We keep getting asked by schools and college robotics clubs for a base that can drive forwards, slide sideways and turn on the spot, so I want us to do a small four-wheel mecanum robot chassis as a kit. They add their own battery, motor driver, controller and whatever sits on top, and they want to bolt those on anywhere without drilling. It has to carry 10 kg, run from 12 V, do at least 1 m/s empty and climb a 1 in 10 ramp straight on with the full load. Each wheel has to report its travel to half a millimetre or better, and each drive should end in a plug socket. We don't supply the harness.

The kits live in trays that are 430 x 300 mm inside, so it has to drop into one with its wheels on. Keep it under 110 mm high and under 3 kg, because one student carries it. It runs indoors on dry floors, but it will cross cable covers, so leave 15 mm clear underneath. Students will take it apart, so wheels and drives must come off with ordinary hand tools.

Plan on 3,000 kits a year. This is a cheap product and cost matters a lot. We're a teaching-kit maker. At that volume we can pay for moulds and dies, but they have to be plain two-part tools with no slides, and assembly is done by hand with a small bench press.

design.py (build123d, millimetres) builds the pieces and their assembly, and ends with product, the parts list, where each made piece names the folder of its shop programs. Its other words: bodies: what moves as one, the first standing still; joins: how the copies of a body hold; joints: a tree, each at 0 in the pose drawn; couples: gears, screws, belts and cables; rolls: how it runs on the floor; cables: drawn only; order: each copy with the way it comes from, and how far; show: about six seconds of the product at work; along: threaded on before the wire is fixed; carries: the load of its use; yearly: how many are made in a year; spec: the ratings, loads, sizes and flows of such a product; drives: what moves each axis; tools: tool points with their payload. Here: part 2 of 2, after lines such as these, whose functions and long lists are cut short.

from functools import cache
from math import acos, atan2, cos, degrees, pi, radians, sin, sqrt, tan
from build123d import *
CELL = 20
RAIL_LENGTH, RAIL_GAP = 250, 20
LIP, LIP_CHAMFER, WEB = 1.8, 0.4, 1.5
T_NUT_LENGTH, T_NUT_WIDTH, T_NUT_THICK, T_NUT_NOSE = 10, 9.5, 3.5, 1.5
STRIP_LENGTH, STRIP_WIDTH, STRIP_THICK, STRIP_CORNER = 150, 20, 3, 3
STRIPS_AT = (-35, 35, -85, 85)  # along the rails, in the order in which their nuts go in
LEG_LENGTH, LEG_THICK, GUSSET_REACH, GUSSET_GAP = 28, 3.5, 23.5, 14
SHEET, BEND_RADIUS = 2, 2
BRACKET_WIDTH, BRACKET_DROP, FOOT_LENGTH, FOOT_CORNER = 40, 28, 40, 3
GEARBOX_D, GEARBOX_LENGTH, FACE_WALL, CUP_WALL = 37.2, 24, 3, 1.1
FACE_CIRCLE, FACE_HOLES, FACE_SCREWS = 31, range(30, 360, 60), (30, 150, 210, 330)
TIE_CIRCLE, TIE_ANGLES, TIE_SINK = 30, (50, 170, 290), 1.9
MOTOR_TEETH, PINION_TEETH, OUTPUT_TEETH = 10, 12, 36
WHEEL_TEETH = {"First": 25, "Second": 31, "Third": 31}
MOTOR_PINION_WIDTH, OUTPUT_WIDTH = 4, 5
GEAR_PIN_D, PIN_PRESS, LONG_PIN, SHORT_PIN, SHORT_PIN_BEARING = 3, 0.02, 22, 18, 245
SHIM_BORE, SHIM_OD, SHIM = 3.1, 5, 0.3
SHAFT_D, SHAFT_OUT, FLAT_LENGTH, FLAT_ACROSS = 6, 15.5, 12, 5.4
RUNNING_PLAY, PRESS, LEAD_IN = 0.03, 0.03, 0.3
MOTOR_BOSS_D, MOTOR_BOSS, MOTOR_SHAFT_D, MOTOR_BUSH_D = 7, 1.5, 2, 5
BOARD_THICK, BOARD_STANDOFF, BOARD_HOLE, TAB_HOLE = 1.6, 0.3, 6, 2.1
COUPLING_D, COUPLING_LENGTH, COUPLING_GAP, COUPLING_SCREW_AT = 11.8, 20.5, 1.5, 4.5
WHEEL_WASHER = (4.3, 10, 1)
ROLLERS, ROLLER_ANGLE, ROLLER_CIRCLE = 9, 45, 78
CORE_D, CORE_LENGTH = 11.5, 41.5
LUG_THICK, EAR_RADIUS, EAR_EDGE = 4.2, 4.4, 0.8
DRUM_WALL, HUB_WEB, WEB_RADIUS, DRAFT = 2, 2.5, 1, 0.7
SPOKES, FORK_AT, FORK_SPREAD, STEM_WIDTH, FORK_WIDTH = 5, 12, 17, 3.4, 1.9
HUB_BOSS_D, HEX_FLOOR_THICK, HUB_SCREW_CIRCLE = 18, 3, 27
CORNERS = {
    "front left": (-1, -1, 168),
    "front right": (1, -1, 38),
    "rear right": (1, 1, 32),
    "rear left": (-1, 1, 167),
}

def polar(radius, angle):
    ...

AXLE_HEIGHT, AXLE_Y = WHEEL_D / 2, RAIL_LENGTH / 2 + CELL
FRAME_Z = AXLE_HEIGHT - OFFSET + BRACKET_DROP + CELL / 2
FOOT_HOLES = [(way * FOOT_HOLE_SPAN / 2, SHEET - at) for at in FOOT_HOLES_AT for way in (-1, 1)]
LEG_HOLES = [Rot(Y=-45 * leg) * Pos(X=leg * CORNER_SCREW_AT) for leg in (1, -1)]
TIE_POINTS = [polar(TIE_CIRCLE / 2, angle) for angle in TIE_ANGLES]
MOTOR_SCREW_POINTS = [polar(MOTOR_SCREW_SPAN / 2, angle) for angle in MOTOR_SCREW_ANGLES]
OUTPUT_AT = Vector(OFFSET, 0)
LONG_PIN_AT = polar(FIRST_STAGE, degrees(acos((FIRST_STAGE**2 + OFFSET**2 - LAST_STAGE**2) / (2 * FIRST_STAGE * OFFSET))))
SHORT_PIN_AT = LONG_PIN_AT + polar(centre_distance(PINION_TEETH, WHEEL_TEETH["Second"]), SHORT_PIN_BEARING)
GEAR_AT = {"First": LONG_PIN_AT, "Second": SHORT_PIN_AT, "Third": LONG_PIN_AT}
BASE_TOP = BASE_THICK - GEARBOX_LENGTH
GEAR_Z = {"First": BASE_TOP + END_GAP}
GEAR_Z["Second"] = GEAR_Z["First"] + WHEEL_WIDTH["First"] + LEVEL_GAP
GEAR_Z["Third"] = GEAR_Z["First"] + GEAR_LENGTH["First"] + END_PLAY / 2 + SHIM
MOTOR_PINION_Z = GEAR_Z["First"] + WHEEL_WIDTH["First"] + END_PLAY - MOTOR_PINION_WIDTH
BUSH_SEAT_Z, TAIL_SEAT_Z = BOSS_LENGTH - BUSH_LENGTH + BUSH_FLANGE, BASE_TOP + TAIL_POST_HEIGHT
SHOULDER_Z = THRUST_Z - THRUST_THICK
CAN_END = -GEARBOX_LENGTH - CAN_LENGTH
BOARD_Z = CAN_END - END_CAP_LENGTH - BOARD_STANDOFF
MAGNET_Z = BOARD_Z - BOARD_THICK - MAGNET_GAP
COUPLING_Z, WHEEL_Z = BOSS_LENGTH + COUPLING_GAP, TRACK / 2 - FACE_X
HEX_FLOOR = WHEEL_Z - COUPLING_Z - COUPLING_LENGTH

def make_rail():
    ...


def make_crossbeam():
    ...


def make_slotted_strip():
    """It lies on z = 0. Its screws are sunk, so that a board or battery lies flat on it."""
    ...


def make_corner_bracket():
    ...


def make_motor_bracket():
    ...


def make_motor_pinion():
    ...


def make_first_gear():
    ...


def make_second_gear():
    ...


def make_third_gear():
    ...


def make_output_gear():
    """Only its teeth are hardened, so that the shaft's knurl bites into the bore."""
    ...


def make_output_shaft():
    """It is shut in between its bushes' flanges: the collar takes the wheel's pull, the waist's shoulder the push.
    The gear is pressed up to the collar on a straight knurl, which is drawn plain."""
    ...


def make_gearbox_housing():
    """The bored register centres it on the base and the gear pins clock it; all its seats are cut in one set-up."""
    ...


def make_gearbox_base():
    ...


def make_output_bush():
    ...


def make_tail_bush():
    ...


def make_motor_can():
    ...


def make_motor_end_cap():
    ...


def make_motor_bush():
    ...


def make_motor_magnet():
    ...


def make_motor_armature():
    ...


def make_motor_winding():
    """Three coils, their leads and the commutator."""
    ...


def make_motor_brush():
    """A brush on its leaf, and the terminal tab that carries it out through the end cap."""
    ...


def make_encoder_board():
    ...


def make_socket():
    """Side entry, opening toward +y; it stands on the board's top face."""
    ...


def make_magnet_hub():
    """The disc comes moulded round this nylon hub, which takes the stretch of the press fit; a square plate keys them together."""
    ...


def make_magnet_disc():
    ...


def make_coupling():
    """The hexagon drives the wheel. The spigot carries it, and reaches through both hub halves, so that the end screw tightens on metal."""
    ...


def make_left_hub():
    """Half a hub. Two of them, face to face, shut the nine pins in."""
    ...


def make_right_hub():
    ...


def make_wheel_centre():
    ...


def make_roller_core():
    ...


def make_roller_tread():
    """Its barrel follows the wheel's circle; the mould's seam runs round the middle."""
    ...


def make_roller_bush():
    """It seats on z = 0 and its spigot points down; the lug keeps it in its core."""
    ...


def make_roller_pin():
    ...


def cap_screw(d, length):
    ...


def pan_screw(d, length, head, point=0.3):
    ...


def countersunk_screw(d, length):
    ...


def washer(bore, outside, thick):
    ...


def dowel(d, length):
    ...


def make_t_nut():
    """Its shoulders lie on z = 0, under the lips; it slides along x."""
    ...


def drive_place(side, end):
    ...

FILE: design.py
def train_angles(output):
    """How far each gear is turned, with its teeth in mesh, when the output stands at this angle."""
    angles, at, teeth, angle = {}, OUTPUT_AT, OUTPUT_TEETH, output
    for gear in ("Third", "Second", "First", "Motor"):
        next_at, pinion = (GEAR_AT[gear], PINION_TEETH) if gear in GEAR_AT else (Vector(), MOTOR_TEETH)
        line = degrees(atan2((next_at - at).Y, (next_at - at).X))
        angle = angles[gear] = (line + 180 + (180 - teeth * (angle - line)) / pinion) % 360
        at, teeth = next_at, WHEEL_TEETH.get(gear)
    return angles


FLIP = Rot(X=180)
DRIVES = [drive_place(side, end) for side, end, _ in CORNERS.values()]
TRAINS = [train_angles(angle) for *_, angle in CORNERS.values()]
OUTPUTS = [drive * Pos(OUTPUT_AT) * Rot(Z=angle) for drive, (*_, angle) in zip(DRIVES, CORNERS.values())]
ROTORS = [drive * Rot(Z=train["Motor"]) for drive, train in zip(DRIVES, TRAINS)]
GEARS = {gear: [drive * Pos(at + (0, 0, GEAR_Z[gear])) * Rot(Z=train[gear]) for drive, train in zip(DRIVES, TRAINS)]
         for gear, at in GEAR_AT.items()}
BOARDS = [drive * Pos(Z=BOARD_Z) * FLIP for drive in DRIVES]
WHEELS = [output * Pos(Z=WHEEL_Z) for output in OUTPUTS]
# Each wheel's hand: left hubs (-1) stand on one diagonal, right hubs on the other
HANDS = [side * end for side, end, _ in CORNERS.values()]
ROLLER_PLACES = [wheel * Rot(Z=360 * roller / ROLLERS) * Pos(X=ROLLER_CIRCLE / 2) * Rot(X=hand * ROLLER_ANGLE)
                 for wheel, hand in zip(WHEELS, HANDS) for roller in range(ROLLERS)]
KNEES = [Plane((side * (RAIL_GAP / 2 + CELL), end * RAIL_LENGTH / 2, FRAME_Z), (side, end, 0), (side, -end, 0)).location
         for side, end, _ in CORNERS.values()]
# Each foot's innermost screw lies under a T-nut and is the short one
FOOT_SCREWS = [sorted((drive * Pos(BRACKET_DROP - SHEET, y, z) * Rot(Y=-90) for y, z in FOOT_HOLES), key=lambda place: place.position.length)
               for drive in DRIVES]
# Each corner screw's line, on the face of its profile: first the beam's, then the rail's
LEG_SEATS = [knee * hole for knee in KNEES for hole in LEG_HOLES]
# Each strip screw's line, on top of its rail
STRIP_SEATS = [Pos(side * (RAIL_GAP + CELL) / 2, y, FRAME_Z + CELL / 2) * Rot(Z=90) for y in STRIPS_AT for side in (-1, 1)]

if __name__ == "__main__":
    rail, crossbeam, corner_bracket, motor_bracket = make_rail(), make_crossbeam(), make_corner_bracket(), make_motor_bracket()
    t_nut, corner_washer, corner_screw = make_t_nut(), washer(5.3, 10, 1), cap_screw(5, 10)
    slotted_strip, strip_screw = make_slotted_strip(), countersunk_screw(5, 8)
    bracket_screw, face_screw, wheel_screw = cap_screw(3, 12), cap_screw(3, 5), cap_screw(4, 12)
    short_screw, wheel_washer = cap_screw(3, 6), washer(*WHEEL_WASHER)
    housing, base, output_bush, tail_bush = make_gearbox_housing(), make_gearbox_base(), make_output_bush(), make_tail_bush()
    long_pin, short_pin = dowel(GEAR_PIN_D, LONG_PIN), dowel(GEAR_PIN_D, SHORT_PIN)
    tie_screw, motor_screw = pan_screw(2, 20, 4), countersunk_screw(3, 6)
    motor_pinion, first_gear, second_gear, third_gear = make_motor_pinion(), make_first_gear(), make_second_gear(), make_third_gear()
    gear_washer, output_gear, output_shaft = washer(SHIM_BORE, SHIM_OD, SHIM), make_output_gear(), make_output_shaft()
    can, end_cap, motor_bush, motor_magnet = make_motor_can(), make_motor_end_cap(), make_motor_bush(), make_motor_magnet()
    armature, winding, brush = make_motor_armature(), make_motor_winding(), make_motor_brush()
    board, socket, magnet_disc, magnet_hub = make_encoder_board(), make_socket(), make_magnet_disc(), make_magnet_hub()
    coupling, coupling_screw, hub_screw = make_coupling(), pan_screw(3, 5, 5.6), pan_screw(2.9, 13, 5.5, point=1.2)
    left_hub, right_hub, wheel_centre = make_left_hub(), make_right_hub(), make_wheel_centre()
    core, tread, roller_bush, roller_pin = make_roller_core(), make_roller_tread(), make_roller_bush(), make_roller_pin()
    both_ways, half_turns = (Location(), FLIP), (Location(), Rot(Z=180))
    coupling_screw_place = Pos(FLAT_ACROSS - (SHAFT_D - RUNNING_PLAY) / 2 + 5, 0, COUPLING_Z + COUPLING_SCREW_AT) * Rot(Y=90)

    assembly = Compound(children=[
        *[Pos(0, end * AXLE_Y, FRAME_Z) * crossbeam for end in (-1, 1)],  # Crossbeam
        *[Pos(side * (RAIL_GAP + CELL) / 2, 0, FRAME_Z) * rail for side in (-1, 1)],  # Rail
        *[knee * corner_bracket for knee in KNEES],  # Corner bracket
        *[seat * Pos(Z=-LIP) * t_nut for seat in LEG_SEATS + STRIP_SEATS],  # T-nut
        *[seat * Pos(Z=LEG_THICK) * corner_washer for seat in LEG_SEATS],  # Corner washer
        *[seat * Pos(Z=LEG_THICK + 1) * corner_screw for seat in LEG_SEATS],  # Corner screw
        *[Pos(0, y, FRAME_Z + CELL / 2) * slotted_strip for y in STRIPS_AT],  # Slotted strip
        *[seat * Pos(Z=STRIP_THICK) * strip_screw for seat in STRIP_SEATS],  # Strip screw
        *[drive * motor_bracket for drive in DRIVES],  # Motor bracket
        *[place * bracket_screw for places in FOOT_SCREWS for place in places[1:]],  # Bracket screw
        *[places[0] * short_screw for places in FOOT_SCREWS],  # Short bracket screw
        *[drive * Pos(polar(FACE_CIRCLE / 2, angle) + (0, 0, SHEET)) * face_screw for drive in DRIVES for angle in FACE_SCREWS],  # Face screw
        *[drive * housing for drive in DRIVES],  # Gearbox housing
        *[drive * base for drive in DRIVES],  # Gearbox base
        *[drive * Pos(point - (0, 0, TIE_SINK)) * tie_screw for drive in DRIVES for point in TIE_POINTS],  # Tie screw
        *[drive * Pos(point + (0, 0, BASE_TOP)) * motor_screw for drive in DRIVES for point in MOTOR_SCREW_POINTS],  # Motor screw
        *[drive * Pos(LONG_PIN_AT - (0, 0, GEARBOX_LENGTH)) * long_pin for drive in DRIVES],  # Long gear pin
        *[drive * Pos(SHORT_PIN_AT - (0, 0, GEARBOX_LENGTH)) * short_pin for drive in DRIVES],  # Short gear pin
        *[rotor * Pos(Z=MOTOR_PINION_Z) * motor_pinion for rotor in ROTORS],  # Motor pinion
        *[place * first_gear for place in GEARS["First"]],  # First gear
        *[place * second_gear for place in GEARS["Second"]],  # Second gear
        *[place * third_gear for place in GEARS["Third"]],  # Third gear
        *[place * Pos(Z=-SHIM) * gear_washer for place in GEARS["Third"]],  # Gear washer
        *[output * Pos(Z=SHOULDER_Z - OUTPUT_WIDTH) * output_gear for output in OUTPUTS],  # Output gear
        *[output * output_shaft for output in OUTPUTS],  # Output shaft
        *[drive * Pos(OUTPUT_AT + (0, 0, BUSH_SEAT_Z)) * output_bush for drive in DRIVES],  # Output bush
        *[drive * Pos(OUTPUT_AT + (0, 0, TAIL_SEAT_Z)) * FLIP * tail_bush for drive in DRIVES],  # Tail bush
        *[drive * can for drive in DRIVES],  # Motor can
        *[drive * end_cap for drive in DRIVES],  # Motor end cap
        *[drive * Pos(Z=z) * motor_bush for drive in DRIVES for z in (MOTOR_BOSS - GEARBOX_LENGTH, CAN_END)],  # Motor bush
        *[drive * turn * motor_magnet for drive in DRIVES for turn in half_turns],  # Motor magnet
        *[drive * turn * brush for drive in DRIVES for turn in half_turns],  # Motor brush
        *[rotor * armature for rotor in ROTORS],  # Motor armature
        *[rotor * winding for rotor in ROTORS],  # Motor winding
        *[place * board for place in BOARDS],  # Encoder board
        *[place * Pos(Z=BOARD_THICK) * socket for place in BOARDS],  # Socket
        *[rotor * Pos(Z=MAGNET_Z) * magnet_disc for rotor in ROTORS],  # Magnet disc
        *[rotor * Pos(Z=MAGNET_Z) * magnet_hub for rotor in ROTORS],  # Magnet hub
        *[output * Pos(Z=COUPLING_Z) * coupling for output in OUTPUTS],  # Coupling
        *[output * coupling_screw_place * coupling_screw for output in OUTPUTS],  # Coupling screw
        *[wheel * way * left_hub for wheel, hand in zip(WHEELS, HANDS) if hand < 0 for way in both_ways],  # Left hub
        *[wheel * way * right_hub for wheel, hand in zip(WHEELS, HANDS) if hand > 0 for way in both_ways],  # Right hub
        *[wheel * wheel_centre for wheel in WHEELS],  # Wheel centre
        *[wheel * Pos(polar(HUB_SCREW_CIRCLE / 2, 360 * spoke / SPOKES) - (0, 0, HUB_WEB)) * FLIP * hub_screw for wheel in WHEELS for spoke in range(SPOKES)],  # Hub screw
        *[wheel * Pos(Z=HEX_FLOOR) * wheel_washer for wheel in WHEELS],  # Wheel washer
        *[wheel * Pos(Z=HEX_FLOOR + WHEEL_WASHER[2]) * wheel_screw for wheel in WHEELS],  # Wheel screw
        *[place * core for place in ROLLER_PLACES],  # Roller core
        *[place * tread for place in ROLLER_PLACES],  # Roller tread
        *[place * way * Pos(Z=CORE_LENGTH / 2) * roller_bush for place in ROLLER_PLACES for way in both_ways],  # Roller bush
        *[place * roller_pin for place in ROLLER_PLACES],  # Roller pin
    ])


# ================================================================ Product

MOTOR = "RS-520 brushed DC motor 12 V 11000 rpm 5 A stall, two shaft ends, one knurled"
MAGNET = "encoder magnet disc 16 x 3, 22 poles, bonded ferrite on a nylon hub, for a 2 mm shaft"
DOWEL = f"ISO 8734 hardened and ground dowel pin {GEAR_PIN_D} m6"


def made(name, material, finish):
    return {name: {"folder": name.lower().replace(" ", "_"), "material": material, "finish": finish}}


def copies(name, index, count=1):
    """The copies of a piece that belong to one corner or roller, where each has so many."""
    return [f"{name}-{index * count + number + 1}" for number in range(count)]


def direction(place, x, y, z):
    return list((place * Pos(x, y, z)).position - place.position)


def put(names, place, way, travel):
    return {"put": names, "from": direction(place, *way), "travel": travel}


def hinge(name, on, place, axis=None):
    return {"name": name, "type": "hinge", "on": on, "moves": name, "at": list(place.position), "axis": axis or direction(place, *OUT)}


OUT, IN, AXLE = (0, 0, 1), (0, 0, -1), [1, 0, 0]
bodies, joins, joints, couples, drives, wheels = {"frame": []}, [], [], [], [], []
drive_steps, wheel_steps = [], []

# Frame: nuts into the slots, rails between the beams, then the corner brackets
frame_steps = [{"put": copies("Crossbeam", 0)}]
for number, rail_side in enumerate((-1, 1)):
    nuts = [{"put": copies("T-nut", index, 2)[1:], "from": [0, end, 0], "travel": 30}
            for index, (side, end, _) in enumerate(CORNERS.values()) if side == rail_side]
    nuts += [{"put": copies("T-nut", len(LEG_SEATS) + 2 * strip + number), "from": [0, y / abs(y), 0],
              "travel": RAIL_LENGTH / 2 + T_NUT_LENGTH - abs(y)} for strip, y in enumerate(STRIPS_AT)]
    frame_steps += [{"group": f"rail {number + 1}", "steps": [{"put": copies("Rail", number)}, *nuts]},
                    {"put": [f"@rail {number + 1}"], "from": [0, 1, 0], "travel": 40}]
frame_steps.append({"put": copies("Crossbeam", 1), "from": [0, 1, 0], "travel": 60})
strip_steps = [{"put": names, "from": [0, 0, 1], "travel": 20}
               for strip in range(len(STRIPS_AT)) for names in (copies("Slotted strip", strip), copies("Strip screw", strip, 2))]

for index, (corner, (side, end, _)) in enumerate(CORNERS.items()):
    def one(name):
        return copies(name, index)[0]

    drive, output = DRIVES[index], OUTPUTS[index]
    wheel, rotor = f"{corner} wheel", f"{corner} rotor"
    hand = HANDS[index]
    outer_hub, inner_hub = copies("Left hub" if hand < 0 else "Right hub", HANDS[:index].count(hand), 2)
    rollers = range(index * ROLLERS, (index + 1) * ROLLERS)

    bodies[wheel] = [*map(one, ("Output shaft", "Output gear", "Coupling", "Coupling screw", "Wheel centre", "Wheel washer", "Wheel screw")),
                     outer_hub, inner_hub, *copies("Hub screw", index, SPOKES), *copies("Roller pin", index, ROLLERS)]
    bodies[rotor] = [*map(one, ("Motor armature", "Motor winding", "Motor pinion", "Magnet disc", "Magnet hub"))]
    joints += [hinge(wheel, "frame", output, AXLE), hinge(rotor, "frame", ROTORS[index], AXLE)]
    driver, driver_copy, teeth = wheel, one("Output gear"), OUTPUT_TEETH
    for gear in ("Third", "Second", "First"):
        name = f"{corner} {gear.lower()} gear"
        bodies[name] = [one(f"{gear} gear")]
        joints.append(hinge(name, "frame", GEARS[gear][index], AXLE))
        couples.append({"follows": name, "drive": driver, "ratio": -teeth / PINION_TEETH, "between": [one(f"{gear} gear"), driver_copy]})
        driver, driver_copy, teeth = name, one(f"{gear} gear"), WHEEL_TEETH[gear]
    couples.append({"follows": rotor, "drive": driver, "ratio": -teeth / MOTOR_TEETH, "between": [one("Motor pinion"), driver_copy]})
    # 11,000 rpm through 50.05 : 1 is 220 rpm without load; the peak is the stall, and the rating a quarter of it
    drives.append({"joint": wheel, "by": [one("Motor can"), one("Motor armature")], "rated": 0.3, "peak": 1.2, "speed": 1318, "brake": False})
    wheels.append([wheel, *copies("Roller tread", index, ROLLERS)])
    joins += [[one(a), one(b), how] for a, b, how in (
        ("Long gear pin", "Gearbox base", "press"), ("Short gear pin", "Gearbox base", "press"), ("Tail bush", "Gearbox base", "press"),
        ("Output bush", "Gearbox housing", "press"), ("Output gear", "Output shaft", "press"),
        ("Motor pinion", "Motor armature", "press"), ("Magnet hub", "Motor armature", "press"), ("Socket", "Encoder board", "solder"))]
    joins += [[one("Encoder board"), tab, "solder"] for tab in copies("Motor brush", index, 2)]

    frame_steps += [{"put": copies("T-nut", index, 2)[:1], "from": [side, 0, 0], "travel": 40},
                    put([one("Corner bracket")], KNEES[index], OUT, 40)]
    for seat in (2 * index, 2 * index + 1):
        frame_steps += [put(copies(name, seat), LEG_SEATS[seat], OUT, 20) for name in ("Corner washer", "Corner screw")]
    frame_steps += [{"put": [one("Motor bracket")], "from": [0, 0, -1], "travel": 20},
                    {"put": [*copies("Bracket screw", index, 3), one("Short bracket screw")], "from": [0, 0, -1], "travel": 20}]

    motor = [*map(one, ("Motor can", "Motor end cap", "Motor armature", "Motor winding")),
             *(copy for name in ("Motor bush", "Motor magnet", "Motor brush") for copy in copies(name, index, 2))]
    # The dowels are pressed down to the anvil under the base; later the motor's face backs them.
    # Pinion and magnet go on while the other end of the motor's shaft can be backed, and each punch stops on the shaft's end.
    # The gears and their pins are greased before the housing goes on
    drive_steps += [
        {"group": f"{corner} base", "steps": [
            {"put": [one("Gearbox base")]}, put([one("Tail bush")], drive, OUT, 15), put([one("Long gear pin"), one("Short gear pin")], drive, OUT, 30)]},
        {"group": f"{corner} output", "steps": [{"put": [one("Output shaft")]}, put([one("Output gear")], drive, IN, 25)]},
        {"group": f"{corner} housing", "steps": [{"put": [one("Gearbox housing")]}, put([one("Output bush")], drive, IN, 35)]},
        {"group": f"{corner} encoder", "steps": [{"put": [one("Encoder board")]}, put([one("Socket")], drive, IN, 10)]},
        {"group": f"{corner} gearmotor", "steps": [
            {"put": motor},
            put([one("Motor pinion")], drive, OUT, 15),
            put([f"@{corner} encoder"], drive, IN, 15),
            put([one("Magnet disc"), one("Magnet hub")], drive, IN, 15),
            *[put(names, drive, OUT, 50) for names in (
                [f"@{corner} base"], copies("Motor screw", index, 2), [one("First gear")], [one("Second gear")], [one("Gear washer")],
                [one("Third gear")], [f"@{corner} output"], [f"@{corner} housing"], copies("Tie screw", index, 3))]]},
        {"put": [f"@{corner} gearmotor"], "path": [direction(drive, 0, 0, -25), [0, 0, -50]]},
        put(copies("Face screw", index, 4), drive, OUT, 25),
        put([one("Coupling")], drive, OUT, 25),
        put([one("Coupling screw")], output, (1, 0, 0), 15),
    ]

    lay_rollers = []
    for roller in rollers:
        name, place = f"roller {roller + 1}", ROLLER_PLACES[roller]
        roller_core, roller_tread, pin = (copies(piece, roller)[0] for piece in ("Roller core", "Roller tread", "Roller pin"))
        bushes = copies("Roller bush", roller, 2)
        bodies[name] = [roller_core, roller_tread, *bushes]
        joints.append(hinge(name, wheel, place))
        joins += [[roller_tread, roller_core, "overmould"], *[[bush, roller_core, "press"] for bush in bushes]]
        # The tread is not slid on: it is moulded round the core
        wheel_steps.append({"group": name, "steps": [
            {"put": [roller_core]}, put([roller_tread], place, OUT, 45),
            put(bushes[:1], place, OUT, 10), put(bushes[1:], place, IN, 10), put([pin], place, OUT, 55)]})
        lay_rollers.append({"put": [f"@{name}"], "path": [direction(place, 0, 0, LUG_THICK), direction(place, 40, 0, 0)]})
    wheel_steps += [
        {"group": wheel, "steps": [
            {"put": [inner_hub]}, *lay_rollers, *[put([copy], drive, OUT, 35) for copy in (outer_hub, one("Wheel washer"), one("Wheel centre"))],
            put(copies("Hub screw", index, SPOKES), drive, IN, 35)]},
        put([f"@{wheel}"], drive, OUT, 40),
        put([one("Wheel screw")], drive, OUT, 40),
    ]

product = {
    "name": "Mecanum wheel robot chassis",
    "yearly": 3000,
    "pieces": {
        **made("Crossbeam", "aluminium 6063-T6", "black anodised"),
        **made("Rail", "aluminium 6063-T6", "black anodised"),
        **made("Slotted strip", "aluminium 6063-T6", "black anodised"),
        **made("Corner bracket", "aluminium A380", "black paint"),
        **made("Motor bracket", "structural steel S355", "black paint"),
        **made("Gearbox housing", "zinc", "zinc"),
        **made("Gearbox base", "zinc", "zinc"),
        **made("Motor pinion", "brass C360", "brass"),
        **made("First gear", "alloy steel 42CrMo4", "steel"),
        **made("Second gear", "alloy steel 42CrMo4", "steel"),
        **made("Third gear", "alloy steel 42CrMo4", "steel"),
        **made("Output gear", "sintered steel", "steel"),
        **made("Output shaft", "steel C45", "steel"),
        **made("Encoder board", "FR4", "green plastic"),
        **made("Coupling", "brass C360", "nickel"),
        **made("Left hub", "ABS", "black plastic"),
        **made("Right hub", "ABS", "black plastic"),
        **made("Wheel centre", "ABS", "#74766f plastic"),
        **made("Roller core", "PA6", "white plastic"),
        **made("Roller tread", "TPU", "black rubber"),
        **made("Roller bush", "acetal (POM)", "white plastic"),
        **made("Roller pin", "stainless steel 304", "stainless steel"),
        "Motor can": {"bought": MOTOR, "material": "steel", "finish": "zinc steel", "grams": 21,
                      "threads": [{"male": False, "d": 3, "pitch": 0.5, "from": [p.X, p.Y, -GEARBOX_LENGTH], "to": [p.X, p.Y, -GEARBOX_LENGTH - 3]}
                                  for p in MOTOR_SCREW_POINTS]},
        "Motor end cap": {"bought": MOTOR, "material": "PA6", "finish": "black plastic", "grams": 3},
        "Motor bush": {"bought": MOTOR, "material": "sintered bronze", "finish": "bronze", "grams": 0.3},
        "Motor magnet": {"bought": MOTOR, "material": "ferrite", "finish": "dark grey plastic", "grams": 6},
        "Motor brush": {"bought": MOTOR, "material": "brass", "finish": "brass", "grams": 0.2},
        "Motor armature": {"bought": MOTOR, "material": "steel", "finish": "steel", "grams": 11},
        "Motor winding": {"bought": MOTOR, "material": "copper", "finish": "copper", "grams": 8},
        "Magnet disc": {"bought": MAGNET, "material": "ferrite", "finish": "black plastic", "grams": 1.9},
        "Magnet hub": {"bought": MAGNET, "material": "PA6", "finish": "black plastic", "grams": 0.1},
        "Socket": {"bought": "JST S6B-PH-K six-way socket, 2.0 pitch", "material": "PA6", "finish": "white plastic", "grams": 0.4},
        "Output bush": {"bought": "oiled sintered bronze flanged bush 6 x 9 x 10, flange 12 x 1", "material": "sintered bronze", "finish": "bronze", "grams": 2.7},
        "Tail bush": {"bought": "oiled sintered bronze flanged bush 4 x 5.5 x 6, flange 7 x 1", "material": "sintered bronze", "finish": "bronze", "grams": 0.5},
        "T-nut": {"bought": "sliding T-nut M5 for slot 6", "material": "steel", "finish": "zinc steel", "grams": 2.2,
                  "threads": [{"male": False, "d": 5, "pitch": 0.8, "from": [0, 0, T_NUT_NOSE], "to": [0, 0, -T_NUT_THICK]}]},
        # Screws in the drives and on the couplings carry a locking patch, which their standard names leave out
        "Corner screw": {"bought": "ISO4762 M5x10", "finish": "blackened steel"},
        "Corner washer": {"bought": "ISO7089 M5", "finish": "blackened steel"},
        "Strip screw": {"bought": "ISO10642 M5x8", "finish": "blackened steel"},
        "Bracket screw": {"bought": "ISO4762 M3x12", "finish": "stainless steel"},
        "Short bracket screw": {"bought": "ISO4762 M3x6", "finish": "stainless steel"},
        "Face screw": {"bought": "ISO4762 M3x5", "finish": "blackened steel"},
        "Tie screw": {"bought": "ISO7045 M2x20"},
        "Motor screw": {"bought": "ISO10642 M3x6"},
        "Long gear pin": {"bought": f"{DOWEL} x {LONG_PIN}", "material": "bearing steel 100Cr6", "finish": "steel", "grams": 1.2},
        "Short gear pin": {"bought": f"{DOWEL} x {SHORT_PIN}", "material": "bearing steel 100Cr6", "finish": "steel", "grams": 1},
        "Gear washer": {"bought": "phosphor bronze shim washer 3.1 x 5 x 0.3", "material": "phosphor bronze", "finish": "bronze", "grams": 0.03},
        "Coupling screw": {"bought": "ISO7045 M3x5", "finish": "blackened steel"},
        "Hub screw": {"bought": "TAPPING 2.9x13", "finish": "blackened steel"},
        "Wheel washer": {"bought": "steel washer 4.3 x 10 x 1", "material": "steel", "finish": "blackened steel", "grams": 0.5},
        "Wheel screw": {"bought": "ISO4762 M4x12", "finish": "blackened steel"},
    },
    "bodies": bodies,
    "joins": joins,
    "joints": joints,
    "couples": couples,
    "drives": drives,
    # The chassis is sold without harness, driver or battery: each drive's wiring ends at its keyed six-way socket.
    # 12 V motor rail: the buyer's 3S battery, behind a slow 10 A fuse and a stop switch; 1.4 A a motor at rated torque, 5 A at stall.
    #   Each motor: an H-bridge of its own that limits at 5 A; socket pins 1 and 6, 5 A tracks, the board's resettable fuse, its tabs.
    #   The socket bears 2 A steadily, and 5 A for the moments of a start. The fuse holds 1.5 A and cuts a stall off within 3 s,
    #   by when a contact of 10 milliohms has taken up 0.75 J and the winding has warmed by under 60 K.
    # 5 V sensor rail: the buyer's controller, 15 mA a board; socket pins 2 and 5.
    #   Each encoder: two Hall latches on pins 3 and 4, to a quadrature input; 11 pulses a motor turn, 550 a wheel turn.
    "cables": [],
    # Both wheels of a diagonal have one hand. For speeds vx, vy and a yaw rate w (rad/s, anticlockwise from above), the rims run toward +y at
    #   front left vy - vx - 256 w, front right vy + vx + 256 w, rear right vy - vx + 256 w, rear left vy + vx - 256 w,
    #   where 256 mm is half the wheelbase plus half the track. So one diagonal against the other runs it sideways,
    #   and left against right turns it on the spot. Only the straight run is given
    "rolls": {"along": [0, 1, 0], "wheels": wheels},
    # The payload is bolted to the top slots of the whole frame, not to one rail
    "tools": [{"on": "Rail-1", "at": [0, 0, FRAME_Z + CELL / 2], "payload_kg": 10}],
    "carries": [{"on": ["Rail-1", "Rail-2", "Crossbeam-1", "Crossbeam-2"], "newtons": 98}],
    "order": frame_steps + drive_steps + wheel_steps + strip_steps,
    "show": [{"move": {"roll": -300}, "seconds": 2}, {"move": {"roll": 300}, "seconds": 3}, {"move": {"roll": 0}, "seconds": 1.5}],
    "spec": {"size": [267, 387, 97], "grams": 2400, "volts": 12},
}
